We sell bathroom furniture to owners of family homes, and they keep asking for a floor-standing vanity with a glass vessel bowl on its counter.
Our joinery works will build 1,000 a year.

1. It fits a space 900 mm wide. The counter reaches at most 650 mm from the wall, and an open door at most 950 mm.
2. The bowl is at least 480 x 300 mm, with its rim 800 to 1,050 mm above the floor. It holds water and empties at a touch from above.
3. The customer's own single-hole tap stands behind the bowl and needs a 38.1 mm hole.
4. The wall waste takes a 31.75 mm tube, 508 mm above the floor on the vanity's centreline. Two stop valves stand on 203 mm centres, 500 to 590 mm up, and must stay within reach. The plumbing code asks for a water seal of at least 50 mm.
5. A closed cupboard hides the pipework and carries 200 N. An open towel shelf below it carries 200 N and has 200 mm of clear height.
6. The counter takes 900 N anywhere, as when somebody sits on it. A door takes a 200 N pull or push at its handle.
7. Doors pull themselves shut quietly.
8. Floors are up to 15 mm out of level, and the vanity must be levelled where it stands. Wall studs are on 406 mm centres, one on each side of the waste. Knocks must not reach the pipes.
9. It lives with steam and splashes, and looks like dark solid timber.
10. Two people carry it upstairs, so no piece weighs over 35 kg.
11. Works cost is at most $450 complete, with at most $3,000 for special tooling.
12. The works handles wood only, and machines a sheet from one face per setting.

The designer's answer:

**Working up from the waste pipe**

The wall waste is a height I can't move, so I start there. A 1-1/4 inch trap with its arm at 508 mm has the lowest point of its bend at 409 mm. I put the cupboard floor's top at 383 mm, which leaves 26 mm to draw the bend down off the tailpiece. The cupboard ends at 358 mm and the shelf lies at 132 mm, so towels get 226 mm.

Upwards, the bowl sets the counter. The bowl I can buy is 540 x 343 mm, 112 mm high at its sides and 152 mm at its ends, and it stands about 10 mm off the stone. With the counter at 787 mm the rim runs from 909 to 949 mm, round the middle of the range asked for.

The counter's depth adds up from front to back: 81 mm of stone, 343 of bowl, 58.5 to the tap's centre, 57.5 to the backsplash and 19 of backsplash make 559 mm. A width of 787 mm leaves about 120 mm beside each end of the bowl.

One wide door would be simpler than two. At 636 mm wide it would swing out to about 1,150 mm from the wall, so it loses. Two doors of 316.5 mm reach about 834 mm.

**A frame that stays square in a damp room**

I weigh a plywood box on screwed-on legs against four posts that run from floor to counter. The box has less joinery, but the stone's load must then pass through the leg fixings, and cut sheet edges face the wet floor. With posts the load goes straight down, and the frame on show is solid timber. I choose oak, stained dark and varnished.

The posts are 60 mm square because rails meet them on two faces. Each rail end has two 8 x 40 mm dowels in holes 21 mm deep. At the shelf, holes from the two faces stay 14.8 mm apart; in a 50 mm post that would be 0.7 mm.

The top rails are 25 x 48 mm. If the front one carried 900 N at mid-span alone, it would see 900 x 642 / 4 / (25 x 48² / 6) = 15 MPa, far below oak's strength. The stone also lies on the posts and on four corner blocks, flush with the rails.

The sides and back can't be solid oak. A board 413 mm wide moves about 4 mm when its moisture changes by 4%, and would split if glued at both edges. Moisture-resistant plywood with an oak face stays put, so I glue it into grooves and it braces the frame. Sheet thickness varies by most of a millimetre either way, so the router cuts every tongue to 9 mm, measured from its bed, for grooves of 9.2 mm. Each sheet's tongues and housings are cut from one face, in one setting.

The shelf has the same trouble with movement, and a closed board would hold drips. Nine oak slats, 18 mm thick with 13.5 mm gaps, solve both. With 200 N on the middle of one 70 mm slat, the stress is 200 x 484 / 4 / (70 x 18² / 6) = 6.4 MPa. The two outer slats are notched round the posts. Blind pins hold all nine, so no fixing shows on top.

**Doors that shut themselves**

Concealed hinges with a spring and a damper close the doors, in stainless steel because damp oak corrodes plated steel. Their mounting plates reach 72 mm back from the front, past the 60 mm post, so a small oak block widens the post behind each plate. The 16 mm plywood door leaves 3.5 mm under the hinge cup's bore. A stop behind the front rail carries one soft bumper per door.

The handles are stock pulls on 128 mm centres. A die for 2,000 a year would use up the tooling money. M4 screws come through the door from inside, since a 200 N pull would work on wood screws in thin board.

**Glass on stone**

A solid oak counter 559 mm deep would move 5 mm or so against its backsplash, and would have two wet holes through it. I buy 19 mm engineered quartz, veined like marble but with a flexural strength of at least 30 MPa, sawn, drilled and polished by a stone yard. The backsplash is of the same quartz. The top weighs about 20 kg, so it travels apart from the cabinet.

The bowl is toughened glass, which must touch neither metal nor stone. It stands on a brass ring 76 mm across with a soft seat. The drain clamps the stack from above: flange, gasket, glass, seat, ring, stone, gasket, washer, nut. A countersink in the glass lets the flange's rim lie 0.7 mm below the bowl's floor, so the bowl empties.

A lift rod for the plug would need another hole and a linkage under the counter. A push-push cartridge needs neither: one press shuts the plug over a 7 mm stroke, and the next lets it rise. Drain, ring and trap are stock plumbing, which serves the cost aim too.

**Standing on a bad floor, against a wall**

Each post has an M8 foot, rated at 150 kg, in a threaded insert. The foot's hexagon is 8 mm high and wholly below the post, so a flat spanner turns it in place. Raised by 17 mm, the 30 mm stud still has 8 mm in the thread.

The whole vanity weighs about 59 kg, some 575 N acting 234 mm behind the front feet, which resists tipping with 135 Nm. A 200 N pull on a handle 605 mm up gives 121 Nm, and a 900 N sitter on the front edge, 56 mm ahead of the feet, adds 50 Nm. Together they win, so the rear rail has two holes on 406 mm centres for screws into the studs. These also keep knocks off the trap. A webbing strap, fixed to the wall through the plumbing opening, is a second hold. The studs lie outside that opening, so it needs a hollow-wall anchor, which isn't in the model yet.

**Order of assembly**

Dowels go into the rails first. Each side is glued up from two posts, two rails, a panel and its notched slat, and gets its feet. The long rails, the back and the cupboard floor join the two sides. Corner blocks, door stop, plain slats and doors follow. On site the installer levels the cabinet and screws it to the studs, beds the stone in silicone, clamps the bowl, and connects the trap last.

**What holds and what doesn't**

- Space: met. Counter 787 mm wide and 559 mm from the wall; open door about 834 mm.
- Bowl and rim: met, 540 x 343 mm, 909 to 949 mm. Holding and emptying are to be tested. There is no overflow, so a tap left running over a shut plug floods the counter. That stays open: the buyer must say whether the bowl needs an overflow.
- Tap hole: met, 38.1 mm.
- Plumbing: met at 508 mm, with a 53 mm seal. The 279 x 203 mm opening in the back, 441.5 to 644.5 mm up, leaves 38 mm outside each valve's centre. The trap slides up 45 mm for a higher waste; at 480 mm the bend would hit the cupboard floor. I accept that to keep the towel space.
- Cupboard and shelf: pipework hidden, all of it above the cupboard's floor; 200 N met on paper, about 6 MPa in floor and slats; clear height met, 226 mm.
- Counter, 900 N: met on paper except at the feet, to be tested. I estimate up to 5.3 MPa in the stone. Marble, of which ASTM C503 asks 7, would have a factor of only 1.3, and stone under a person usually gets 3 or more. The bowl is no seat, but people will lean there all the same, and 900 N through it brings the stone to an estimated 9.3 MPa at the drain hole, more than marble's 7. The quartz has factors of 5.7 on the counter and, with the load straight down over the drain, 3.2 at its hole. A lean on the rim also levers the bowl on its 76 mm ring, which that sum leaves out and I have still to work out for glass, stone and drain. Before release the top must pass a test at 900 N, also through the bowl's middle, and the bowl one with a person leaning on the end of its rim. The feet stand 702 mm apart, and the stone's outermost corner is 42.5 mm outside them. With 900 N there, one foot of the empty vanity gets at most 900 x 744.5 / 702 + 575 / 2 = 1,242 N, if the other foot on its side bears nothing. That would overload a 100 kg foot, good for 981 N, by 27%; the 150 kg feet take 1,471 N. But 200 N each in cupboard and shelf and 70 N of water, even if centred, add 235 N and make 1,477 N, so feet with a higher rating must be chosen.
- Doors, 200 N: handle screws met on paper, 200 / 2 / 8.78 = 11 MPa in each M4. The stop's screws, which a push levers out of the rail, and the hinges are yet to be calculated and tested.
- Quiet closing: to be tested.
- Levelling: met, 17 mm. With all four feet out that far, only 8 of the tailpiece's 25 mm stay in the trap, so a longer tailpiece is wise there. Stud fixing: met if the waste is midway between the studs, as the holes are 203 mm each side of it; the buyer must confirm that, or the holes must move.
- Look: met, stained oak and oak veneer. Steam and splashes: to be tested.
- Heaviest piece: met. About 23 litres of oak and 14 of plywood make a cabinet of some 28 kg.
- Cost and tooling: not costed; both must be priced, against $450 and $3,000, before release. Stock fittings, bought stone, plain sections and simple jigs serve them.

design.py (build123d, millimetres) builds the pieces and their assembly, and ends with product, the parts list, where each made piece names the folder of its shop programs. Its other words: bodies: what moves as one, the first standing still; joins: how the copies of a body hold; joints: a tree, each at 0 in the pose drawn; holds_by: the pair that keeps a setting, or hand, or load; stops: copies that meet at the end of a range; order: each copy with the way it comes from, and how far; show: about six seconds of the product at work; comes_out: pulls right out; bends: pressed aside as the other moves; carries: the load of its use; yearly: how many are made in a year; spec: the ratings, loads, sizes and flows of such a product. Part 1 of 2:

FILE: design.py
"""Bathroom vanity: oak frame, two inset doors, slatted shelf, quartz top, glass vessel bowl with a pop-up drain."""
from math import atan2, cos, degrees, hypot, radians, sin, tan

from build123d import *


# Frame; heights (_Z) count from the floor, set-backs (_IN) from the posts' outer faces
WIDTH, DEPTH, POST, POST_L, POST_R = 762, 533, 60, 760, 2
LIFT = 8  # the levellers' hexagons stand this far under the posts, open to a spanner from every side
FRAME_Z = LIFT + POST_L
LONG, SHORT = WIDTH - 2 * POST, DEPTH - 2 * POST
RAIL_H, RAIL_R = 48, 1
RAIL_T = 25
RAIL_Z = FRAME_Z - RAIL_H
CASE_Z, PANEL_IN, SILL_IN, SILL_H = LIFT + 350, 8, 20, 25
PANEL_T, FLOOR_T = 12, 15  # plywood as sold, 0.9 under to 0.7 over
TONGUE, TONGUE_T, SHOULDER, PLAY = 6, 9, 14, 0.2  # tongues are routed to thickness from the hidden face
GROOVE_W, GROOVE_DEEP = TONGUE_T + PLAY, TONGUE + 1
GROOVE_AT, GROOVE_L = (PANEL_IN + TONGUE_T / 2, (CASE_Z + RAIL_Z) / 2), RAIL_Z - CASE_Z - 8
HOUSING, LEDGE, SHEET_ROOM = 5, 10, 1  # the floor's shoulders leave room for a thick panel
HOUSING_UP = SILL_H - TONGUE_T + GROOVE_W / 2
FLOOR_IN = PANEL_IN + PANEL_T - HOUSING + 0.5
SILL_W = POST - SILL_IN + LEDGE
OPENING_W, OPENING_H, OPENING_UP, OPENING_R = 279, 203, 185, 10  # 11 x 8 inch, for the waste and two stop valves on 8 inch centres
ROUTED_R, NOTCH_PLAY = 3.5, 1  # inside corners
BLOCK_L, BLOCK_T, EAR_L, EAR_W = 120, 25, 34, 20  # corner blocks, flush with the rails to bear the stone
BLOCK_SCREW = BLOCK_L - EAR_L / 2
STOP_L, STOP_H, STOP_T, STOP_DROP, STOP_SCREW_X, STOP_SCREW_UP = 100, 55, 26, 22, 20, 16  # door stop
BUMPER_D, BUMPER_H, BUMPER_DROP = 10, 3, 12
SCREW_CLEAR, SCREW_HEAD, PILOT, PILOT_DEEP = 4.5, 8, 2.8, 21  # for 4 mm wood screws
STUD_CENTRES, WALL_CLEAR, WALL_HEAD = 406, 5.5, 10  # for the installer's two 5 mm screws, into wall studs on 16 inch centres
STRAP_L, STRAP_W, STRAP_T, STRAP_AT = 200, 25, 1.5, (55, RAIL_H / 2)  # hangs inside, and reaches the wall through the plumbing opening

# Shelf
SHELF_Z, SHELF_RAIL_H, SHELF_RAIL_IN = LIFT + 124, 44, 12
SLATS, SLAT_W, SLAT_T, SLAT_PITCH, SLAT_IN, SLAT_R = 7, 70, 18, 83.5, 5, 1.5
SLAT_L, SLAT_Z = DEPTH - 2 * SLAT_IN, SHELF_Z - SLAT_T
SHELF_RAIL_Z = SLAT_Z - SHELF_RAIL_H
SLAT_XS = [(k - (SLATS - 1) / 2) * SLAT_PITCH for k in range(SLATS)]
OUTER_SLAT_W = WIDTH / 2 - SLAT_IN - (SLAT_XS[-1] + SLAT_PITCH - SLAT_W / 2)

# Dowels in the rails' ends and blind pins under the slats
DOWEL_D, DOWEL_L, DOWEL_PITCH = 8, 40, 18
DOWEL_DEEP = DOWEL_L / 2 + 1
TOP_DOWELS = [(RAIL_T / 2, (RAIL_H + GROOVE_DEEP + s * DOWEL_PITCH) / 2) for s in (-1, 1)]
SHELF_DOWELS = [(RAIL_T / 2, (SHELF_RAIL_H + s * DOWEL_PITCH) / 2) for s in (-1, 1)]
SILL_DOWELS = [((POST - SILL_IN + s * DOWEL_PITCH) / 2, SILL_H / 2) for s in (-1, 1)]
POST_DOWELS = [(u, RAIL_Z + z) for u, z in TOP_DOWELS] + [(SHELF_RAIL_IN + u, SHELF_RAIL_Z + z) for u, z in SHELF_DOWELS]
POST_SILL_DOWELS = [(SILL_IN + u, CASE_Z + z) for u, z in SILL_DOWELS]
PIN_D, PIN_L, PIN_IN_SLAT, PIN_IN_RAIL = 6, 30, 12, 20
PIN_IN = SHELF_RAIL_IN + RAIL_T / 2
SLAT_PINS, SIDE_PINS = [PIN_IN - DEPTH / 2, DEPTH / 2 - PIN_IN], [-160, 160]

# Doors and handles
GAP, DOOR_Z = 3, LIFT + 368
DOOR_T, BAND = 16, 0.5  # veneered board, and its edge veneer as trimmed
DOOR_W, DOOR_H = (LONG - 3 * GAP) / 2, RAIL_Z - GAP - DOOR_Z
BOARD_W, BOARD_H = DOOR_W - 2 * BAND, DOOR_H - 2 * BAND
DOOR_X, DOOR_MID_Z = (DOOR_W + GAP) / 2, DOOR_Z + DOOR_H / 2
HANDLE_L, HANDLE_W, HANDLE_OUT, HANDLE_BAR, HANDLE_LEG, HANDLE_EDGE = 150, 15, 25, 5, 17, 0.6
HANDLE_X, HANDLE_Z = 32, LIFT + 597
HANDLE_PITCH, HANDLE_THREAD, HANDLE_TAPPED = 128, 4, 12  # standard 128 centres, M4

# Concealed hinge with the standard 35 mm cup and 37 x 32 plate
CONCEALED_HINGE_CUP = 35  # cup diameter, bored in the door
CONCEALED_HINGE_DEPTH = 11.5  # cup depth
CONCEALED_HINGE_FLANGE = 62  # cup flange, overall along the door's edge
CONCEALED_HINGE_SY = 48  # cup screws, apart
CONCEALED_HINGE_SZ = 6  # cup screws, from the cup's middle, away from the door's edge
CONCEALED_HINGE_EDGE = 9  # cup's rim from the cabinet side's inner face, into the opening (minus: over the side's edge)
CONCEALED_HINGE_HX = 37  # plate's screws from the door's back face
CONCEALED_HINGE_HY = 32  # plate's screws, apart
CONCEALED_HINGE_HOLE = 4.2  # screw hole, for 3.5 mm chipboard screws
CONCEALED_HINGE_PX = 8.6  # pin's depth in the door
CONCEALED_HINGE_PZ = 11.8  # pin from the cabinet side's inner face
CONCEALED_HINGE_PIN = 14.8  # pin length
CONCEALED_HINGE_RISE = 3  # height of the mounting plate (0: the flat one)
HINGE_PITCH, OPEN = 220, 95
CUP_BORE, CUP_BORED, CUP_AT = CONCEALED_HINGE_CUP + 0.3, CONCEALED_HINGE_DEPTH + 1, CONCEALED_HINGE_EDGE + CONCEALED_HINGE_CUP / 2
CUP_SCREW_AT, CUP_SCREW_UP = CUP_AT + CONCEALED_HINGE_SZ, 2.6
HINGE_PILOT, CUP_PILOT_DEEP, PLATE_PILOT_DEEP = 2.5, 13, 21
HINGE_BLOCK_W, HINGE_BLOCK_L = 25, 80  # widens the post behind each plate
HINGE_ZS = [DOOR_MID_Z + s * HINGE_PITCH / 2 for s in (-1, 1)]
PLATE_PILOTS = [(DOOR_T + CONCEALED_HINGE_HX, z + s * CONCEALED_HINGE_HY / 2) for z in HINGE_ZS for s in (-1, 1)]

# Levellers M8 and their inserts, flush in the posts' ends
STUD_D, STUD_L, STUD_PITCH, STUD_IN_BASE, FOOT_AF = 8, 30, 1.25, 5, 17
INSERT_D, INSERT_L, INSERT_LEAD, INSERT_KEY, INSERT_PILOT, INSERT_DEEP = 13, 20, 4, 5, 11.5, 40

# Stone and glass; the top is flush with the back of the frame, and both stand against the wall
TOP_W, TOP_D, STONE_T, SPLASH_H, STONE_R = 787, 559, 19, 102, 1.5
COUNTER_Z, WALL_Y, BOWL_Y = FRAME_Z + STONE_T, DEPTH / 2, -40
DRAIN_HOLE, TAP_HOLE, TAP_Y = 44.5, 38.1, 190  # standard 1-3/4 and 1-1/2 inch holes
BOWL_L, BOWL_W, BOWL_HIGH, BOWL_LOW, GLASS_T, BOWL_FLAT, BOWL_FULL, BOWL_RISE = 540, 343, 152, 112, 12, 38, 0.58, 10
DISH_D, DISH_ANGLE = 72, 25  # countersink that sinks the drain's flange below the bowl's floor
DISH_FALL = tan(radians(DISH_ANGLE)) / 2  # for each mm of diameter

# Pop-up drain set with its mounting ring
RING_D, RING_H = 76, 8
RING_BORE, SEAT_D, SEAT_DEEP = 42.5, 73, 0.5
RUBBER_T, SQUEEZE = 3, 0.7
GASKET_D, GASKET_T, GASKET_SQUEEZE = 66, 2, 0.4  # conical, under the flange
FLANGE_D, FLANGE_RIM, FLANGE_FALL, BODY_L, BORE = 60, 0.5, 1, 75, 30
BODY_D, BODY_PITCH, BODY_THREAD_L = 41.91, 25.4 / 11, 44  # G1-1/4 waste thread
SPIDER_DOWN, SPIDER_T, SPIDER_ARM, SPIDER_HUB, SPIDER_D, WINDOW_R = 50, 6, 3, 13, 27.5, 2.7
THROAT, SOCKET_L, SOCKET_THREAD_L, RELIEF_D, RELIEF_L = 28, 17, 8, 32.5, 2.5
NOSE_D, NOSE_L, NOSE_BORE = 30.4, 7.5, 30.6
O_RING, CORD, GLAND_D, GLAND_W, GLAND_DOWN = 30, 2, 33.6, 2.7, 2  # groove for a 30 x 2 O-ring
PIPE_D, PIPE_WALL, PIPE_PITCH, TAIL_L = 31.75, 1.5, 25.4 / 27, 203  # 1-1/4 x 8 inch slip-joint tube, 27 TPI
COLLAR_H, CONE_H, WASHER_D, WASHER_T, NUT_AF, NUT_H = 3, 3, 62, 2, 55, 10
CAP_D, CAP_RIM, CAP_DOME, NECK_D, NECK_H = 66, 1, 6.5, 36, 8
HUB_D, LIP_D, LIP_H, CAP_TAPPED = 17, 21, 2, 8.5
SEAL_D, SEAL_BORE, SEAL_T, SEAL_GROOVE, SEAL_ROOM, SEAL_BENT = 35, 16.4, 2, 1.7, 3.5, 0.9
STROKE, OVERTRAVEL = 7, 1.5  # to the latch's notch, and past it to catch or let go
CLICK_D, CLICK_L, CLICK_THREAD, CLICK_SCREWED, STEM_D = 12, 44, 6, 6, 8  # push-push cartridge, M6 ends
SEAL_UP = LIP_H + (SEAL_GROOVE - SEAL_T) / 2
BOWL_Z = COUNTER_Z + RING_H - SEAT_DEEP + RUBBER_T - SQUEEZE
DRAIN_Z = BOWL_Z + GLASS_T - (DISH_D - FLANGE_D) * DISH_FALL + GASKET_T - GASKET_SQUEEZE + FLANGE_RIM - FLANGE_FALL  # the plug's seat
CONE_Z = FRAME_Z - RUBBER_T + SQUEEZE
CAP_Z = DRAIN_Z + STROKE - SEAL_BENT - SEAL_UP
CLICK_Z = DRAIN_Z - SPIDER_DOWN
TAIL_Z = DRAIN_Z - BODY_L + SOCKET_L

# P-trap with a 53 mm water seal; it slides 45 mm up the tailpiece for a higher wall drain
WASTE_Z, INTO_WALL = 508, 50  # standard 20 inch rough-in; the arm runs on into the wall's 1-1/4 inch slip fitting
TRAP_R, TRAP_IN, TRAP_OUT, INLET_DEEP = 32, 114, 20, 75
SLIP_L, SLIP_D, ARM_IN, ARM_RISE, ARM_R = 25, 38, 15, 6, 25  # the bend comes off downward, with 26 mm of room over the cupboard floor
TRAP_Z = WASTE_Z - ARM_R - ARM_RISE - TRAP_OUT

ON, UNDER = (Align.CENTER, Align.CENTER, Align.MIN), (Align.CENTER, Align.CENTER, Align.MAX)
POST_FACES = {"+X": Plane.YZ.offset(POST), "+Y": Plane.XZ.offset(-POST)}


def post(door_face=None):
    """Outer corner on the origin. Its inner faces, +X and +Y, each take a panel or a door."""
    with BuildPart() as p:
        with BuildSketch(Plane.XY.offset(LIFT)):
            RectangleRounded(POST, POST, POST_R, align=Align.MIN)
        extrude(amount=POST_L)
        for name, face in POST_FACES.items():
            with BuildSketch(face), Locations(POST_DOWELS + (POST_SILL_DOWELS if name == door_face else [])):
                Circle(DOWEL_D / 2)
            extrude(amount=DOWEL_DEEP, both=True, mode=Mode.SUBTRACT)
            if name == door_face:
                with BuildSketch(face), Locations(PLATE_PILOTS):
                    Circle(HINGE_PILOT / 2)
                extrude(amount=PLATE_PILOT_DEEP, both=True, mode=Mode.SUBTRACT)
            else:
                with BuildSketch(face), Locations(GROOVE_AT):
                    SlotOverall(GROOVE_L, GROOVE_W, rotation=90)
                extrude(amount=GROOVE_DEEP, both=True, mode=Mode.SUBTRACT)
        with Locations((POST / 2, POST / 2, LIFT)):
            Hole(INSERT_PILOT / 2, INSERT_DEEP)
    return p.part


def make_left_front_post():
    return post("+X")


def make_right_front_post():
    return post("+Y")


def make_rear_post():
    return post()


def rail(length, width, height, dowels):
    """Along x, with its outer face on y = 0 and its underside on z = 0."""
    with BuildPart() as p:
        with BuildSketch(Plane.YZ):
            RectangleRounded(width, height, RAIL_R, align=Align.MIN)
        extrude(amount=length / 2, both=True)
        with BuildSketch(Plane.YZ.offset(-length / 2), Plane.YZ.offset(length / 2)), Locations(dowels):
            Circle(DOWEL_D / 2)
        extrude(amount=DOWEL_DEEP, both=True, mode=Mode.SUBTRACT)
    return p.part


def block_pilots(length):
    return [(s * (length / 2 + POST - RAIL_T - BLOCK_SCREW), RAIL_H - BLOCK_T / 2) for s in (-1, 1)]


FRONT_PILOTS = block_pilots(LONG) + [(s * STOP_SCREW_X, STOP_SCREW_UP) for s in (-1, 1)]
REAR_PILOTS = block_pilots(LONG) + [STRAP_AT]
WALL_HOLES = [(s * STUD_CENTRES / 2, RAIL_H / 2) for s in (-1, 1)]
RAIL_INSIDE = Plane.XZ.offset(-RAIL_T)


def top_rail(length, pilots, grooved):
    with BuildPart() as p:
        add(rail(length, RAIL_T, RAIL_H, TOP_DOWELS))
        with Locations(RAIL_INSIDE), Locations(pilots):
            Hole(PILOT / 2, PILOT_DEEP)
        if grooved:
            with Locations((0, GROOVE_AT[0])):
                Box(length, GROOVE_W, GROOVE_DEEP, align=ON, mode=Mode.SUBTRACT)
    return p.part


def make_front_top_rail():
    return top_rail(LONG, FRONT_PILOTS, grooved=False)


def make_side_top_rail():
    return top_rail(SHORT, block_pilots(SHORT), grooved=True)


def make_rear_top_rail():
    with BuildPart() as p:
        add(top_rail(LONG, REAR_PILOTS, grooved=True))
        with Locations(RAIL_INSIDE), Locations(WALL_HOLES), Locations(Rot(180, 0, 0)):
            CounterSinkHole(WALL_CLEAR / 2, WALL_HEAD / 2, counter_sink_angle=90)
    return p.part


def make_bottom_rail():
    with BuildPart() as p:
        add(rail(LONG, SILL_W, SILL_H, SILL_DOWELS))
        with Locations((0, SILL_W - LEDGE / 2, SILL_H)):  # rebate for the floor
            Box(LONG, LEDGE, TONGUE_T, align=UNDER, mode=Mode.SUBTRACT)
    return p.part


def shelf_rail(length, pins):
    with BuildPart() as p:
        add(rail(length, RAIL_T, SHELF_RAIL_H, SHELF_DOWELS))
        with Locations([(x, RAIL_T / 2, SHELF_RAIL_H) for x in pins]):
            Hole(PIN_D / 2, PIN_IN_RAIL)
    return p.part


def make_long_shelf_rail():
    return shelf_rail(LONG, SLAT_XS)


def make_side_shelf_rail():
    return shelf_rail(SHORT, SIDE_PINS)


def slat(width, pins, pin_y):
    with BuildPart() as p:
        Box(SLAT_L, width, SLAT_T, align=(Align.CENTER, Align.MIN, Align.MIN))
        fillet(p.edges().group_by(Axis.Z)[-1], SLAT_R)
        with Locations([(x, pin_y) for x in pins]):
            Hole(PIN_D / 2, PIN_IN_SLAT)
    return p.part


def make_slat():
    return slat(SLAT_W, SLAT_PINS, SLAT_W / 2)


def slat_notches():
    with BuildSketch() as s, Locations((0, POST / 2 - SLAT_IN)), GridLocations(DEPTH - POST, 0, 2, 1):
        RectangleRounded(POST + 2 * NOTCH_PLAY, POST + 2 * NOTCH_PLAY, ROUTED_R)
    return s.sketch


def make_outer_slat():
    with BuildPart() as p:
        add(slat(OUTER_SLAT_W, SIDE_PINS, PIN_IN - SLAT_IN))
        extrude(slat_notches(), SLAT_T, mode=Mode.SUBTRACT)
    return p.part


def panel_outline(length):
    """A tongue at each side goes into a post, and the top edge into the rail."""
    high = RAIL_Z - CASE_Z
    with BuildSketch() as s:
        Rectangle(length, high + TONGUE, align=(Align.CENTER, Align.MIN))
        with Locations((0, high / 2)):
            Rectangle(length + 2 * TONGUE, high - 2 * SHOULDER)
        fillet([v for v in s.vertices() if abs(v.X) < length / 2 + 1 and 1 < v.Y < high], ROUTED_R)
    return s.sketch


def panel_field(length):
    """What stays at the sheet's full thickness, inside the tongues."""
    with BuildSketch() as s:
        Rectangle(length, RAIL_Z - CASE_Z, align=(Align.CENTER, Align.MIN))
    return s.sketch


def panel(length):
    """Its show face lies on z = 0."""
    with BuildPart() as p:
        extrude(panel_outline(length), TONGUE_T)
        extrude(panel_field(length), PANEL_T)
        with Locations((0, HOUSING_UP, PANEL_T)):  # housing for the floor
            Box(length + 2 * TONGUE, GROOVE_W, HOUSING, align=UNDER, mode=Mode.SUBTRACT)
    return p.part


def make_side_panel():
    return panel(SHORT)


def back_opening():
    with BuildSketch() as s, Locations((0, OPENING_UP)):
        RectangleRounded(OPENING_W, OPENING_H, OPENING_R)
    return s.sketch


def make_back_panel():
    with BuildPart() as p:
        add(panel(LONG))
        extrude(back_opening(), PANEL_T, mode=Mode.SUBTRACT)
    return p.part


def floor_outline():
    """Notched round the rear posts"""
    with BuildSketch() as s:
        with Locations((0, -SHORT / 2)):
            Rectangle(WIDTH - 2 * FLOOR_IN, DEPTH - POST - FLOOR_IN, align=(Align.CENTER, Align.MIN))
        with Locations((0, (DEPTH - POST) / 2)), GridLocations(WIDTH - POST, 0, 2, 1):
            RectangleRounded(POST + 2 * NOTCH_PLAY, POST + 2 * NOTCH_PLAY, ROUTED_R, mode=Mode.SUBTRACT)
    return s.sketch


def floor_field():
    front, side = POST + LEDGE + SHEET_ROOM, PANEL_IN + PANEL_T + SHEET_ROOM
    with BuildSketch() as s, Locations((0, (front - side) / 2)):
        Rectangle(WIDTH - 2 * side, DEPTH - front - side)
    return s.sketch


def make_cupboard_floor():
    """Its top face lies on z = 0, and its underside is rebated all round."""
    with BuildPart() as p:
        extrude(floor_outline(), TONGUE_T)
        extrude(floor_outline() & floor_field(), FLOOR_T)
    return p.part


BLOCK_TURN = Rot(0, 0, 45)  # the grain runs across the corner
BLOCK_SEATS = [BLOCK_TURN * Location((BLOCK_SCREW, EAR_W, BLOCK_T / 2), (-90, 0, 0)), BLOCK_TURN * Location((EAR_W, BLOCK_SCREW, BLOCK_T / 2), (0, 90, 0))]


def make_corner_block():
    """Notched round the post, with an ear on each rail"""
    notch = POST - RAIL_T + 2
    half = [(notch, 0), (BLOCK_L, 0), (BLOCK_L, EAR_W), (BLOCK_L - EAR_L, EAR_W)]
    with BuildPart() as p:
        with BuildSketch(BLOCK_TURN) as s:
            Polygon((notch, notch), *half, *[(y, x) for x, y in half[::-1]], align=None)
            fillet([v for v in s.vertices() if 1 < v.X < BLOCK_L - 1 and 1 < v.Y < BLOCK_L - 1], 6)
        extrude(amount=BLOCK_T)
        with Locations(BLOCK_SEATS):
            CounterSinkHole(SCREW_CLEAR / 2, SCREW_HEAD / 2, EAR_W, 90)
    return p.part


STOP_REBATE = RAIL_T - DOOR_T - BUMPER_H
STOP_SCREWS = [(s * STOP_SCREW_X, STOP_SCREW_UP, STOP_T) for s in (-1, 1)]


def make_door_stop():
    """Screwed behind the front top rail; its step reaches under the rail to the bumpers"""
    with BuildPart() as p:
        with Locations((0, STOP_H / 2 - STOP_DROP)):
            Box(STOP_L, STOP_H, STOP_T, align=ON)
        with Locations((0, STOP_H / 2)):
            Box(STOP_L, STOP_H, STOP_REBATE, align=ON, mode=Mode.SUBTRACT)
        with Locations(STOP_SCREWS):
            CounterSinkHole(SCREW_CLEAR / 2, SCREW_HEAD / 2, counter_sink_angle=90)
    return p.part


def make_hinge_block():
    with BuildPart() as p:
        Box(HINGE_BLOCK_W, HINGE_BLOCK_W, HINGE_BLOCK_L)
    return p.part


def door_holes(hand):
    """Cups, cup screws and handle screws, seen from inside; hand is 1 for the left door and -1 for the right."""
    jamb, ys = DOOR_W / 2 + GAP, [z - DOOR_MID_Z for z in HINGE_ZS]
    return ([(hand * (jamb - CUP_AT), y) for y in ys],
            [(hand * (jamb - CUP_SCREW_AT), y + s * CONCEALED_HINGE_SY / 2) for y in ys for s in (-1, 1)],
            [(hand * (HANDLE_X - DOOR_X), HANDLE_Z - DOOR_MID_Z + s * HANDLE_PITCH / 2) for s in (-1, 1)])


def door(hand):
    cups, pilots, handle = door_holes(hand)
    with BuildPart() as p:
        Box(BOARD_W, BOARD_H, DOOR_T, align=UNDER)
        with Locations(cups):
            Hole(CUP_BORE / 2, CUP_BORED)
        with Locations(pilots):
            Hole(HINGE_PILOT / 2, CUP_PILOT_DEEP)
        with Locations(handle):
            Hole(SCREW_CLEAR / 2)
    return p.part


def make_left_door():
    return door(1)


def make_right_door():
    return door(-1)


# Bought pieces
def make_handle():
    """Along y, with its feet on z = 0."""
    with BuildPart() as p:
        Box(HANDLE_W, HANDLE_L, HANDLE_OUT, align=ON)
        chamfer(p.edges().group_by(Axis.Z)[-1], HANDLE_EDGE)
        with BuildSketch(Plane.YZ):
            RectangleRounded(HANDLE_L - 2 * HANDLE_LEG, 2 * (HANDLE_OUT - HANDLE_BAR), 1)
        extrude(amount=HANDLE_W, both=True, mode=Mode.SUBTRACT)
        with GridLocations(0, HANDLE_PITCH, 1, 2):
            Hole(HANDLE_THREAD / 2, HANDLE_TAPPED)
    return p.part

def turned(*profile):
    """A round piece from (diameter, z) corners."""
    with BuildPart() as p:
        with BuildSketch(Plane.XZ):
            Polygon(*[(d / 2, z) for d, z in profile], align=None)
        revolve()
    return p.part


def flat_ring(outer, inner, thick):
    with BuildPart() as p:
        Cylinder(outer / 2, thick, align=ON)
        Hole(inner / 2)
    return p.part


EDGE = 0.5  # chamfer on turned pieces

def make_mounting_ring():
    return turned((RING_D - 2 * EDGE, RING_H), (RING_D, RING_H - EDGE), (RING_D, 0), (RING_BORE, 0),
                  (RING_BORE, RING_H - SEAT_DEEP), (SEAT_D, RING_H - SEAT_DEEP), (SEAT_D, RING_H))


def under_flange(d, up=0):
    """A corner on the flange's conical underside, or so far above it."""
    return d, FLANGE_FALL - FLANGE_RIM - (FLANGE_D - d) * DISH_FALL + up


def spider_windows():
    with BuildSketch() as s:
        Circle(SPIDER_D / 2)
        Circle(SPIDER_HUB / 2, mode=Mode.SUBTRACT)
        Rectangle(BORE, SPIDER_ARM, mode=Mode.SUBTRACT)
        Rectangle(SPIDER_ARM, BORE, mode=Mode.SUBTRACT)
        fillet(s.vertices(), WINDOW_R)
    return s.sketch


def make_drain_body():
    """The flange falls toward the plug's seat, which lies on z = 0. It has no overflow ports."""
    under, shoulder = -SPIDER_DOWN - SPIDER_T, SOCKET_L - BODY_L
    gland, relief = shoulder - GLAND_DOWN, SOCKET_THREAD_L - BODY_L
    socket = [(THROAT, under), (THROAT, shoulder), (NOSE_BORE, shoulder),
              (NOSE_BORE, gland), (GLAND_D, gland), (GLAND_D, gland - GLAND_W), (NOSE_BORE, gland - GLAND_W),
              (NOSE_BORE, relief + RELIEF_L), (RELIEF_D, relief + RELIEF_L), (RELIEF_D, relief), (PIPE_D, relief), (PIPE_D, -BODY_L)]
    bore = [(BORE + 2 * EDGE, 0), (BORE, -EDGE), (BORE, -SPIDER_DOWN), (CLICK_THREAD, -SPIDER_DOWN), (CLICK_THREAD, under)]
    outside = [(BODY_D - 3, -BODY_L), (BODY_D, 1.5 - BODY_L), under_flange(BODY_D), under_flange(FLANGE_D), (FLANGE_D, FLANGE_FALL), (BODY_D, 0)]
    with BuildPart() as p:
        add(turned(*bore, *socket, *outside))
        extrude(spider_windows(), -BODY_L, mode=Mode.SUBTRACT)
    return p.part


CAP_NECK = LIP_H + SEAL_GROOVE + SEAL_ROOM
CAP_UNDER = CAP_NECK + NECK_H
CAP_H = CAP_UNDER + CAP_RIM + CAP_DOME
CAP_SIDE = [(LIP_D, CAP_NECK), (NECK_D, CAP_NECK), (NECK_D, CAP_UNDER), (CAP_D, CAP_UNDER), (CAP_D, CAP_UNDER + CAP_RIM)]


def make_drain_cap():
    """The hub grips only the seal's middle, so that its rim can bend up while the latch is pushed past its notch."""
    hub = [(0, 0), (LIP_D, 0), (LIP_D, LIP_H), (HUB_D, LIP_H), (HUB_D, LIP_H + SEAL_GROOVE), (LIP_D, LIP_H + SEAL_GROOVE)]
    with BuildPart() as p:
        with BuildSketch(Plane.XZ):
            with BuildLine():
                side = Polyline([(d / 2, z) for d, z in hub + CAP_SIDE])
                TangentArc((0, CAP_H), side @ 1, tangent=(1, 0))
                Line((0, 0), (0, CAP_H))
            make_face()
        revolve()
        Hole(CLICK_THREAD / 2, CAP_TAPPED)
    return p.part


def make_locknut():
    with BuildPart() as p:
        with BuildSketch():
            RegularPolygon(NUT_AF / 2, 6, major_radius=False)
        extrude(amount=NUT_H)
        Hole(BODY_D / 2)
    return p.part


TAIL_NOSE = [(NOSE_D - 0.7, TAIL_L), (NOSE_D, TAIL_L - 1), (NOSE_D, TAIL_L - NOSE_L), (PIPE_D, TAIL_L - NOSE_L - 0.7)]


def make_tailpiece():
    """Its plain nose passes the O-ring and is screwed hard against the body's shoulder"""
    bore = PIPE_D - 2 * PIPE_WALL
    return turned(*TAIL_NOSE, (PIPE_D, 0), (bore, 0), (bore, TAIL_L))


def make_bowl_gasket():
    """It lines the countersink and fills it level with the flange"""
    bore, up = round(BODY_D), GASKET_SQUEEZE / 2
    lip = under_flange(FLANGE_D, up)
    return turned(under_flange(bore, up), lip, (GASKET_D, lip[1]), under_flange(GASKET_D, up - GASKET_T), under_flange(bore, up - GASKET_T))


def make_ring_gasket():
    """Its collar keeps the edge of the glass off the drain"""
    bore, rim, tip = round(BODY_D), SEAT_D - 1, RUBBER_T + COLLAR_H
    return turned((bore, 0), (rim, 0), (rim, RUBBER_T), (DRAIN_HOLE, RUBBER_T), (DRAIN_HOLE - 0.5, tip), (bore, tip))


def make_cap_seal():
    return flat_ring(SEAL_D, SEAL_BORE, SEAL_T)


def make_friction_washer():
    return flat_ring(WASHER_D, RING_BORE, WASHER_T)


def make_cone_gasket():
    bore, tip = round(BODY_D), RUBBER_T + CONE_H
    return turned((bore, 0), (WASHER_D, 0), (WASHER_D - 1, RUBBER_T), (DRAIN_HOLE + 2 * CONE_H, RUBBER_T), (DRAIN_HOLE, tip), (bore, tip))


def make_quartz_top():
    with BuildPart() as p:
        with Locations((0, WALL_Y - TOP_D / 2)):
            Box(TOP_W, TOP_D, STONE_T, align=ON)
        fillet(p.edges().filter_by_position(Axis.Z, 1, STONE_T), STONE_R)
        with Locations(Location((0, BOWL_Y, 0), (180, 0, 0))):
            CounterSinkHole(DRAIN_HOLE / 2, DRAIN_HOLE / 2 + CONE_H, counter_sink_angle=90)
        with Locations((0, TAP_Y)):
            Hole(TAP_HOLE / 2)
    return p.part


def make_backsplash():
    with BuildPart() as p:
        Box(TOP_W, STONE_T, SPLASH_H, align=ON)
        fillet(p.edges().filter_by_position(Axis.Z, 1, SPLASH_H), STONE_R)
    return p.part


def bowl_section(angle):
    """The wall from the countersunk drain hole to the rounded rim, which is an oval that rises toward both ends."""
    c, s, mid = cos(radians(angle)), sin(radians(angle)), GLASS_T / 2
    x, y = (BOWL_L / 2 - mid) * c, (BOWL_W / 2 - mid) * s
    rim = Vector(hypot(x, y), BOWL_LOW + (BOWL_HIGH - BOWL_LOW) * c * c - mid)
    knee = Vector(BOWL_FLAT + BOWL_FULL * (rim.X - BOWL_FLAT), mid + BOWL_RISE)
    along = (rim - knee).normalized() * mid
    out, mitre = Vector(along.Y, -along.X), Vector(mid * along.Y / (mid + along.X), -mid)
    with BuildSketch(Plane.XZ.rotated((0, 0, degrees(atan2(y, x))))) as wall:
        with BuildLine():
            flat = Polyline((BOWL_FLAT, GLASS_T), (DISH_D / 2, GLASS_T), (DRAIN_HOLE / 2, GLASS_T - (DISH_D - DRAIN_HOLE) * DISH_FALL), (DRAIN_HOLE / 2, 0), (BOWL_FLAT, 0))
            Bezier(flat @ 1, knee + mitre, rim + out)
            ThreePointArc(rim + out, rim + along, rim - out)
            Bezier(flat @ 0, knee - mitre, rim - out)
        make_face()
    return wall.sketch.face()


def make_glass_bowl():
    sections = [bowl_section(a) for a in range(0, 360, 10)]
    with BuildPart() as p:
        loft(sections + sections[:1])
    return p.part


def make_concealed_hinge_arm():
    z = CONCEALED_HINGE_PZ + 11  # the neck, just clear of the open door
    with BuildPart() as arm:
        with BuildSketch(Plane.XY):  # mounting plate
            with Locations((CONCEALED_HINGE_HX, 0)):
                SlotOverall(CONCEALED_HINGE_HY + 14, 14, rotation=90)
                Rectangle(38, 16)
        extrude(amount=2 + CONCEALED_HINGE_RISE)
        with Locations((CONCEALED_HINGE_HX, CONCEALED_HINGE_HY / 2, 2 + CONCEALED_HINGE_RISE), (CONCEALED_HINGE_HX, -CONCEALED_HINGE_HY / 2, 2 + CONCEALED_HINGE_RISE)):
            CounterSinkHole(CONCEALED_HINGE_HOLE / 2, 3.6, counter_sink_angle=90)
        with Locations((CONCEALED_HINGE_HX - 3, 0, 7 + CONCEALED_HINGE_RISE)):
            Box(46, 13, 10)
        fillet(arm.edges().filter_by(Axis.X).group_by(Axis.Z)[-1], 1.5)
        with Locations((CONCEALED_HINGE_HX - 17, 0, 12 + CONCEALED_HINGE_RISE), (CONCEALED_HINGE_HX + 8, 0, 12 + CONCEALED_HINGE_RISE)):  # screws for side and depth
            Cylinder(3.2, 1.6)
            Box(5, 1, 1.6, mode=Mode.SUBTRACT)
        with BuildSketch(Plane.XZ):  # neck, cranked down to the arm
            Polygon((-CONCEALED_HINGE_PX - 2.1, z), (3, z), (CONCEALED_HINGE_HX - 25, 5 + CONCEALED_HINGE_RISE), (CONCEALED_HINGE_HX - 25, 12 + CONCEALED_HINGE_RISE), (5, z + 5), (-CONCEALED_HINGE_PX - 2.1, z + 5), align=None)
            with Locations((-CONCEALED_HINGE_PX - 1.35, CONCEALED_HINGE_PZ + 6)):
                Rectangle(1.5, 12)
            with Locations((-CONCEALED_HINGE_PX, CONCEALED_HINGE_PZ)):
                Circle(1.5)
        extrude(amount=3.8, both=True)
        with Locations(Location((-CONCEALED_HINGE_PX, 0, CONCEALED_HINGE_PZ), (90, 0, 0))):
            Cylinder(1.03, 10, mode=Mode.SUBTRACT)
    return arm.part


def make_concealed_hinge_cup():
    middle = CONCEALED_HINGE_EDGE + CONCEALED_HINGE_CUP / 2
    with BuildPart() as cup:
        with BuildSketch(Plane.YZ):  # flange, on the door's back face
            with Locations((0, middle)):
                Circle(CONCEALED_HINGE_CUP / 2 + 1.2)
            with Locations((0, middle + CONCEALED_HINGE_SZ)):
                SlotOverall(CONCEALED_HINGE_FLANGE, 13)
            with Locations((-CONCEALED_HINGE_SY / 2, middle + CONCEALED_HINGE_SZ), (CONCEALED_HINGE_SY / 2, middle + CONCEALED_HINGE_SZ)):
                Circle(CONCEALED_HINGE_HOLE / 2, mode=Mode.SUBTRACT)
        extrude(amount=1.2)
        with Locations(Location((-CONCEALED_HINGE_DEPTH / 2, 0, middle), (0, 90, 0))):
            Cylinder(CONCEALED_HINGE_CUP / 2, CONCEALED_HINGE_DEPTH)
        with Locations(Location((1.2, 0, middle), (0, -90, 0))):
            Cylinder(CONCEALED_HINGE_CUP / 2 - 0.6, CONCEALED_HINGE_DEPTH + 0.7, align=(Align.CENTER, Align.CENTER, Align.MIN), mode=Mode.SUBTRACT)
        with Locations(Location((-CONCEALED_HINGE_PX, 0, CONCEALED_HINGE_PZ), (90, 0, 0))):
            Cylinder(1, CONCEALED_HINGE_PIN)
    return cup.part


def make_cartridge_barrel():
    lid = CLICK_L - 12
    floor = lid - 2 - STROKE - OVERTRAVEL
    return turned((0, -CLICK_SCREWED), (CLICK_THREAD, -CLICK_SCREWED), (CLICK_THREAD, 0), (CLICK_D, 0), (CLICK_D, CLICK_L), (STEM_D + 0.1, CLICK_L),
                  (STEM_D + 0.1, lid), (STEM_D + 2.1, lid), (STEM_D + 2.1, floor), (0, floor))


STEM_TOP = CAP_Z - CLICK_Z


def make_cartridge_stem():
    lid, tip = CLICK_L - 12, STEM_TOP + CLICK_SCREWED
    return turned((0, lid - 2), (STEM_D + 2, lid - 2), (STEM_D + 2, lid), (STEM_D, lid), (STEM_D, STEM_TOP), (CLICK_THREAD, STEM_TOP), (CLICK_THREAD, tip), (0, tip))


def pipe(path):
    with BuildPart() as p:
        with BuildSketch(Plane(path @ 0, z_dir=path % 0)):
            Circle(PIPE_D / 2)
            Circle(PIPE_D / 2 - 1, mode=Mode.SUBTRACT)
        sweep(path=path)
    return p.part


def slip_socket(deep):
    return turned((PIPE_D + 0.3, 0), (SLIP_D, 0), (SLIP_D, -10), (PIPE_D + 2.3, -12), (PIPE_D + 2.3, 3 - deep), (PIPE_D, -deep), (PIPE_D - 2, -deep), (PIPE_D + 0.3, 3 - deep))


def make_trap_bend():
    with BuildLine(Plane.YZ) as path:
        Line((0, TRAP_IN - INLET_DEEP), (0, 0))
        CenterArc((TRAP_R, 0), TRAP_R, 180, 180)
    with BuildPart() as p:
        add(pipe(path.wire()))
        for y, top, deep in ((0, TRAP_IN, INLET_DEEP), (2 * TRAP_R, TRAP_OUT, TRAP_OUT)):
            with Locations((0, y, top)):
                add(slip_socket(deep))
    return p.part


def make_trap_arm():
    with BuildLine(Plane.YZ) as path:
        FilletPolyline((0, -ARM_IN), (0, ARM_RISE + ARM_R), (WALL_Y + INTO_WALL - BOWL_Y - 2 * TRAP_R, ARM_RISE + ARM_R), radius=ARM_R)
    return pipe(path.wire())


def make_slip_nut():
    lip = RUBBER_T - SQUEEZE
    return turned((SLIP_D, -8), (SLIP_D + 5, -8), (SLIP_D + 5, lip), (SLIP_D + 2, lip + 2), (PIPE_D + 0.5, lip + 2), (PIPE_D + 0.5, lip), (SLIP_D, lip))


def make_slip_washer():
    return flat_ring(SLIP_D - 1, PIPE_D - SQUEEZE, RUBBER_T)


def make_wall_flange():
    """Its collar is slit into four sprung tabs, which slide along the arm by hand."""
    loose, grip = PIPE_D + 0.5, PIPE_D - 0.05
    with BuildPart() as p:
        add(turned((76, 0), (loose + 2, 10), (loose, 10), (grip, 4), (grip, 2), (grip + 1, 2), (grip + 1, 4), (loose + 1, 9), (loose + 2, 9), (72, 0)))
        with PolarLocations(PIPE_D / 2, 4):
            Box(4, 2, 8, align=ON, mode=Mode.SUBTRACT)
    return p.part


def make_o_ring():
    with BuildPart() as p:
        Torus((O_RING + CORD) / 2, CORD / 2)
    return p.part


def make_leveller_stud():
    with BuildPart() as p:
        with Locations((0, 0, -STUD_IN_BASE)):
            Cylinder(STUD_D / 2, STUD_IN_BASE + STUD_L, align=ON)
        chamfer(p.edges().sort_by(Axis.Z)[-1], 0.6 * STUD_PITCH)
    return p.part


def make_leveller_base():
    """Moulded onto the stud; the hexagon runs right down to the floor."""
    with BuildPart() as p:
        with BuildSketch():
            RegularPolygon(FOOT_AF / 2, 6, major_radius=False)
        extrude(amount=-LIFT)
        chamfer(p.edges().group_by(Axis.Z)[0], EDGE)
        Hole(STUD_D / 2, STUD_IN_BASE)
    return p.part


def make_foot_insert():
    """The usual flush M8 x 20 insert for wood, with its outer thread plain at the major diameter"""
    with BuildPart() as p:
        add(flat_ring(INSERT_D, STUD_D, INSERT_L))
        with BuildSketch():
            RegularPolygon(STUD_D / 2 + 0.1, 6, major_radius=False)
        extrude(amount=INSERT_KEY, mode=Mode.SUBTRACT)
    return p.part


def make_strap():
    with BuildPart() as p:
        with BuildSketch(), Locations((0, STRAP_W / 2 - STRAP_L / 2)):
            RectangleRounded(STRAP_W, STRAP_L, 3)
            with GridLocations(0, STRAP_L - STRAP_W, 1, 2):
                Circle(SCREW_CLEAR / 2, mode=Mode.SUBTRACT)
        extrude(amount=STRAP_T)
    return p.part


def make_edge_band(length):
    with BuildPart() as p:
        Box(length, BAND, DOOR_T, align=UNDER)
    return p.part


def make_dowel(d, length):
    """Without its glue flutes"""
    with BuildPart() as p:
        Cylinder(d / 2, length)
        chamfer(p.edges().filter_by(GeomType.CIRCLE), 1)
    return p.part


def make_wood_screw(d, length):
    return turned((0, 0), (2 * d, 0), (d, -d / 2), (d, 1.2 * d - length), (0.3, -length), (0, -length))


def make_pan_screw(d, length):
    return turned((0, 3.1), (1.2 * d, 3.1), (2 * d, 1.4), (2 * d, 0), (d, 0), (d, -length), (0, -length))


def make_strap_screw():
    return turned((0, 3.2), (4.9, 3.2), (7.4, 1.9), (7.4, 0), (3.9, 0), (3.9, -19), (0.8, -22), (0, -22))


# Front, right, rear and left: each wall's +y points into the cabinet, and wall k runs from corner k to corner k + 1
FRONT, RIGHT, REAR, LEFT = WALLS = [Location((x * WIDTH / 2, y * DEPTH / 2, 0), 90 * k) for k, (x, y) in enumerate([(0, -1), (1, 0), (0, 1), (-1, 0)])]
CORNERS = [Location((x * WIDTH / 2, y * DEPTH / 2, 0), 90 * k) for k, (x, y) in enumerate([(-1, -1), (1, -1), (1, 1), (-1, 1)])]
UPRIGHT = Plane((0, 0, 0), x_dir=(-1, 0, 0), z_dir=(0, 1, 0)).location
AT_TOP, AT_SHELF, AT_SILL = Pos(0, 0, RAIL_Z), Pos(0, SHELF_RAIL_IN, SHELF_RAIL_Z), Pos(0, SILL_IN, CASE_Z)
AT_PANEL = Pos(0, PANEL_IN, CASE_Z) * UPRIGHT
POSTS = ["Left front post-1", "Right front post-1", "Rear post-1", "Rear post-2"]
TOP_RAILS = ["Front top rail-1", "Side top rail-1", "Rear top rail-1", "Side top rail-2"]
SHELF_RAILS = ["Long shelf rail-1", "Side shelf rail-1", "Long shelf rail-2", "Side shelf rail-2"]
PANELS = {1: "Side panel-1", 2: "Back panel-1", 3: "Side panel-2"}
RAILS = ([(name, k, AT_TOP, TOP_DOWELS) for k, name in enumerate(TOP_RAILS)] + [(name, k, AT_SHELF, SHELF_DOWELS) for k, name in enumerate(SHELF_RAILS)]
         + [("Bottom rail-1", 0, AT_SILL, SILL_DOWELS)])
DOWELS = [(name, POSTS[(k + (end > 0)) % 4], WALLS[k] * at * Location((end * (LONG, SHORT)[k % 2] / 2, u, z), (0, 90 * end, 0)))
          for name, k, at, spots in RAILS for end in (-1, 1) for u, z in spots]
PINS = ([(SHELF_RAILS[k], f"Slat-{n}", Pos(x, y)) for n, x in enumerate(SLAT_XS, 1) for k, y in zip((0, 2), SLAT_PINS)]
        + [(SHELF_RAILS[k], f"Outer slat-{n}", WALLS[k] * Pos(x, PIN_IN)) for n, k in ((1, 1), (2, 3)) for x in SIDE_PINS])
BLOCKS = [c * Pos(RAIL_T, RAIL_T, FRAME_Z - BLOCK_T) * BLOCK_TURN.inverse() for c in CORNERS]
STOP = FRONT * Pos(0, DOOR_T + BUMPER_H, RAIL_Z) * UPRIGHT
FRAME_SCREWS = [b * seat for b in BLOCKS for seat in BLOCK_SEATS] + [STOP * Pos(at) for at in STOP_SCREWS]
FEET = [c * Pos(POST / 2, POST / 2, LIFT) for c in CORNERS]
DOORS = [FRONT * Pos(s * DOOR_X, DOOR_T, DOOR_MID_Z) * UPRIGHT for s in (-1, 1)]
HINGES = [Plane((s * LONG / 2, DOOR_T - DEPTH / 2, z), x_dir=(0, 1, 0), z_dir=(-s, 0, 0)).location for s in (-1, 1) for z in HINGE_ZS]
CUP_SEATS = [Location((CUP_SCREW_UP, s * CONCEALED_HINGE_SY / 2, CUP_SCREW_AT), (0, 90, 0)) for s in (-1, 1)]
PLATE_SEATS = [Pos(CONCEALED_HINGE_HX, s * CONCEALED_HINGE_HY / 2, CONCEALED_HINGE_RISE + 1.9) for s in (-1, 1)]
STRAP = REAR * AT_TOP * Pos(STRAP_AT[0], RAIL_T, STRAP_AT[1]) * UPRIGHT
SLIPS = [Pos(0, BOWL_Y, TRAP_Z + TRAP_IN), Pos(0, BOWL_Y + 2 * TRAP_R, TRAP_Z + TRAP_OUT)]

if __name__ == "__main__":
    rear_post, side_top_rail, long_shelf_rail, side_shelf_rail = make_rear_post(), make_side_top_rail(), make_long_shelf_rail(), make_side_shelf_rail()
    plain_slat, outer_slat, side_panel, block, handle = make_slat(), make_outer_slat(), make_side_panel(), make_corner_block(), make_handle()

    dowel, pin, arm, cup = make_dowel(DOWEL_D, DOWEL_L), make_dowel(PIN_D, PIN_L), make_concealed_hinge_arm(), make_concealed_hinge_cup()
    assembly = Compound(children=[
        CORNERS[0] * make_left_front_post(),  # Left front post-1

        CORNERS[1] * make_right_front_post(),  # Right front post-1
        *[c * rear_post for c in CORNERS[2:]],  # Rear post
        FRONT * AT_TOP * make_front_top_rail(),  # Front top rail-1
        REAR * AT_TOP * make_rear_top_rail(),  # Rear top rail-1
        *[w * AT_TOP * side_top_rail for w in (RIGHT, LEFT)],  # Side top rail
        FRONT * AT_SILL * make_bottom_rail(),  # Bottom rail-1
        *[w * AT_SHELF * long_shelf_rail for w in (FRONT, REAR)],  # Long shelf rail
        *[w * AT_SHELF * side_shelf_rail for w in (RIGHT, LEFT)],  # Side shelf rail
        *[at * dowel for _, _, at in DOWELS],  # Dowel
        *[Location((x + SLAT_W / 2, 0, SLAT_Z), 90) * plain_slat for x in SLAT_XS],  # Slat
        *[w * Pos(0, SLAT_IN, SLAT_Z) * outer_slat for w in (RIGHT, LEFT)],  # Outer slat
        *[at * Pos(0, 0, SLAT_Z + PIN_IN_SLAT - 0.5 - PIN_L / 2) * pin for _, _, at in PINS],  # Slat dowel
        *[w * AT_PANEL * side_panel for w in (RIGHT, LEFT)],  # Side panel
        REAR * AT_PANEL * make_back_panel(),  # Back panel-1
        Location((0, 0, CASE_Z + SILL_H), (0, 180, 0)) * make_cupboard_floor(),  # Cupboard floor-1
        *[at * block for at in BLOCKS],  # Corner block
        STOP * make_door_stop(),  # Door stop-1
        *[at * make_wood_screw(4, 40) for at in FRAME_SCREWS],  # Frame screw
        *[STOP * Pos(s * STOP_SCREW_X, -BUMPER_DROP) * turned((0, 0), (BUMPER_D, 0), (BUMPER_D - 1.6, -BUMPER_H), (0, -BUMPER_H)) for s in (1, -1)],  # Bumper
        *[at * make_foot_insert() for at in FEET],  # Foot insert
        *[at * make_leveller_stud() for at in FEET],  # Leveller stud
        *[at * make_leveller_base() for at in FEET],  # Leveller base
        STRAP * make_strap(),  # Wall strap-1
        STRAP * Pos(0, 0, STRAP_T) * flat_ring(12, 4.3, 1),  # Strap washer-1
        STRAP * Pos(0, 0, STRAP_T + 1) * make_strap_screw(),  # Strap screw-1
        DOORS[0] * make_left_door(),  # Left door-1
        DOORS[1] * make_right_door(),  # Right door-1
        *[d * Pos(0, s * (DOOR_H - BAND) / 2) * make_edge_band(BOARD_W) for d in DOORS for s in (-1, 1)],  # Short edge band
        *[d * Location((s * (DOOR_W - BAND) / 2, 0, 0), 90) * make_edge_band(DOOR_H) for d in DOORS for s in (-1, 1)],  # Long edge band
        *[FRONT * Location((s * HANDLE_X, 0, HANDLE_Z), (90, 0, 0)) * handle for s in (-1, 1)],  # Handle
        *[d * Pos(*at) * make_pan_screw(HANDLE_THREAD, 25) for d, hand in zip(DOORS, (1, -1)) for at in door_holes(hand)[2]],  # Handle screw
        *[Pos(s * (LONG + HINGE_BLOCK_W) / 2, (HINGE_BLOCK_W - SHORT) / 2, z) * make_hinge_block() for s in (-1, 1) for z in HINGE_ZS],  # Hinge block
        *[h * arm for h in HINGES],  # Hinge arm
        *[h * cup for h in HINGES],  # Hinge cup
        *[h * seat * make_wood_screw(3.5, 15) for h in HINGES for seat in CUP_SEATS],  # Cup screw
        *[h * seat * make_wood_screw(3.5, 25) for h in HINGES for seat in PLATE_SEATS],  # Plate screw
        Pos(0, 0, FRAME_Z) * make_quartz_top(),  # Quartz top-1
        Pos(0, WALL_Y - STONE_T / 2, COUNTER_Z) * make_backsplash(),  # Backsplash-1
        Pos(0, BOWL_Y, COUNTER_Z) * make_mounting_ring(),  # Mounting ring-1
        Pos(0, BOWL_Y, BOWL_Z) * make_glass_bowl(),  # Glass bowl-1
        Pos(0, BOWL_Y, BOWL_Z - RUBBER_T + SQUEEZE / 2) * make_ring_gasket(),  # Ring gasket-1
        Pos(0, BOWL_Y, DRAIN_Z) * make_bowl_gasket(),  # Bowl gasket-1
        Pos(0, BOWL_Y, DRAIN_Z) * make_drain_body(),  # Drain body-1
        Pos(0, BOWL_Y, CONE_Z) * make_cone_gasket(),  # Cone gasket-1
        Pos(0, BOWL_Y, CONE_Z - WASHER_T) * make_friction_washer(),  # Friction washer-1
        Pos(0, BOWL_Y, CONE_Z - WASHER_T - NUT_H) * make_locknut(),  # Locknut-1
        Pos(0, BOWL_Y, CLICK_Z) * make_cartridge_barrel(),  # Cartridge barrel-1
        Pos(0, BOWL_Y, CLICK_Z) * make_cartridge_stem(),  # Cartridge stem-1
        Pos(0, BOWL_Y, CAP_Z) * make_drain_cap(),  # Drain cap-1
        Pos(0, BOWL_Y, CAP_Z + SEAL_UP) * make_cap_seal(),  # Cap seal-1
        Pos(0, BOWL_Y, TAIL_Z - GLAND_DOWN - GLAND_W / 2) * make_o_ring(),  # Tailpiece O-ring-1
        Pos(0, BOWL_Y, TAIL_Z - TAIL_L) * make_tailpiece(),  # Tailpiece-1
        Pos(0, BOWL_Y, TRAP_Z) * make_trap_bend(),  # Trap bend-1
        SLIPS[1] * make_trap_arm(),  # Trap arm-1
        *[at * make_slip_nut() for at in SLIPS],  # Slip nut
        *[at * Pos(0, 0, -SQUEEZE / 2) * make_slip_washer() for at in SLIPS],  # Slip washer
        Location((0, WALL_Y, WASTE_Z), (90, 0, 0)) * make_wall_flange(),  # Wall flange-1
    ])

STAIN, BRONZE, MARBLE = "#3a2a1c varnish", "#5e4c4a copper", "#eceef1 polished marble"
HINGE = "stainless concealed cup hinge 35 mm, inset, soft-closing, 95 deg"  # damp oak corrodes plated steel
CARTRIDGE = "push-push latch cartridge for pop-up drains, M6, 7 mm stroke and 1.5 mm overtravel, stainless spring 15 N"
DRAIN = "pop-up vessel drain set 1-1/4 inch, no overflow, brass, oil-rubbed bronze, with 8 inch tailpiece, gaskets and locknut"
RING = "mounting ring for vessel bowls, 3 inch, brass, oil-rubbed bronze, with its gasket"
LEVELLER = "levelling glide M8 x 30, hexagon base 17 across flats and 8 high, 150 kg"
TRAP = "P-trap 1-1/4 inch, brass, with slip nuts, washers and wall flange"
UP, DOWN, FORE, AFT, WEST, EAST = [0, 0, 1], [0, 0, -1], [0, -1, 0], [0, 1, 0], [-1, 0, 0], [1, 0, 0]


def made(material, finish, *names):
    return {name: {"folder": name.lower().replace(" ", "_"), "material": material, "finish": finish} for name in names}


def bought(what, material, finish, **more):
    return {"bought": what, "material": material, "finish": finish, **more}


def thread(male, d, pitch, z0, z1, y=0):
    return {"male": male, "d": d, "pitch": pitch, "from": [0, y, z0], "to": [0, y, z1]}


def copies(name, count, lot=1):
    return [f"{name}-{count * (lot - 1) + k + 1}" for k in range(count)]


def put(names, way, travel=50):
    return {"put": [names] if isinstance(names, str) else names, "from": way, "travel": travel}


def axis_of(place):
    return [round(v, 6) for v in Plane(place).z_dir]


def rail_group(name):
    steps = [{"put": [name]}] + [put(f"Dowel-{n}", axis_of(at)) for n, (owner, _, at) in enumerate(DOWELS, 1) if owner == name]
    pins = [f"Slat dowel-{n}" for n, (owner, _, _) in enumerate(PINS, 1) if owner == name]
    steps += [put(pins, UP)] if pins else []
    steps += [put(f"Outer slat-{name[-1]}", UP)] if name.startswith("Side shelf") else []
    steps += [put(panel_name, DOWN) for k, panel_name in PANELS.items() if name == TOP_RAILS[k]]
    steps += [put("Cupboard floor-1", FORE)] if name.startswith("Rear top") else []
    return {"group": f"{name} dowelled", "steps": steps}


def side_group(name, k, front, rear):
    return {"group": name, "steps": [
        {"put": [POSTS[rear]]}, put(f"@{TOP_RAILS[k]} dowelled", FORE), put(f"@{SHELF_RAILS[k]} dowelled", FORE, 80), put(POSTS[front], FORE, 80),
        put(copies("Hinge block", 2, front + 1), (EAST, WEST)[front]),
        *[put([f"{part}-{n + 1}" for part in unit], DOWN) for n in (front, rear) for unit in (["Foot insert"], ["Leveller stud", "Leveller base"])]]}


def door_group(name, n):
    bands = copies("Short edge band", 2, n) + copies("Long edge band", 2, n)
    return {"group": name.lower(), "steps": [
        {"put": [f"{name}-1"]}, *[put(band, way) for band, way in zip(bands, (DOWN, UP, EAST, WEST))],
        *[put(list(pair), AFT) for pair in zip(copies("Hinge cup", 2, n), copies("Hinge arm", 2, n))], put(copies("Cup screw", 4, n), AFT),
        put(f"Handle-{n}", FORE), put(copies("Handle screw", 2, n), AFT)]}


def door_body(name, n):
    parts = (("Handle", 1), ("Handle screw", 2), ("Hinge cup", 2), ("Cup screw", 4), ("Short edge band", 2), ("Long edge band", 2))
    return [f"{name}-1"] + [copy for part, count in parts for copy in copies(part, count, n)]


product = {
    "name": "Bathroom vanity with glass vessel bowl",
    "yearly": 1000,
    "pieces": {
        **made("oak", STAIN, "Left front post", "Right front post", "Rear post", "Front top rail", "Rear top rail", "Side top rail", "Bottom rail",
               "Long shelf rail", "Side shelf rail", "Slat", "Outer slat", "Corner block", "Hinge block", "Door stop"),
        **made("plywood", STAIN, "Side panel", "Back panel", "Cupboard floor", "Left door", "Right door"),  # moisture-resistant and faced with oak veneer
        "Handle": bought("square bar cabinet pull 150 long, 128 mm centres, M4, oil-rubbed bronze", "zinc", BRONZE,
                         threads=[thread(False, HANDLE_THREAD, 0.7, 0, HANDLE_TAPPED, s * HANDLE_PITCH / 2) for s in (-1, 1)]),
        "Mounting ring": bought(RING, "brass", BRONZE),
        "Ring gasket": bought(RING, "silicone", "light grey rubber"),
        "Drain body": bought(DRAIN, "brass", BRONZE, threads=[
            thread(True, BODY_D, BODY_PITCH, -BODY_L, BODY_THREAD_L - BODY_L), thread(False, PIPE_D, PIPE_PITCH, -BODY_L, SOCKET_THREAD_L - BODY_L),
            thread(False, CLICK_THREAD, 1, -SPIDER_DOWN - SPIDER_T, -SPIDER_DOWN)]),
        "Drain cap": bought(DRAIN, "brass", BRONZE, threads=[thread(False, CLICK_THREAD, 1, 0, CAP_TAPPED)]),
        "Locknut": bought(DRAIN, "brass", "brass", threads=[thread(False, BODY_D, BODY_PITCH, 0, NUT_H)]),
        "Tailpiece": bought(DRAIN, "brass", BRONZE, threads=[thread(True, PIPE_D, PIPE_PITCH, TAIL_L - SOCKET_L - 2, TAIL_L - NOSE_L)]),
        "Cone gasket": bought(DRAIN, "rubber EPDM", "black rubber"),
        "Bowl gasket": bought(DRAIN, "silicone", "light grey rubber"),
        "Cap seal": bought(DRAIN, "silicone", "dark grey rubber"),
        "Friction washer": bought(DRAIN, "PP", "white plastic"),
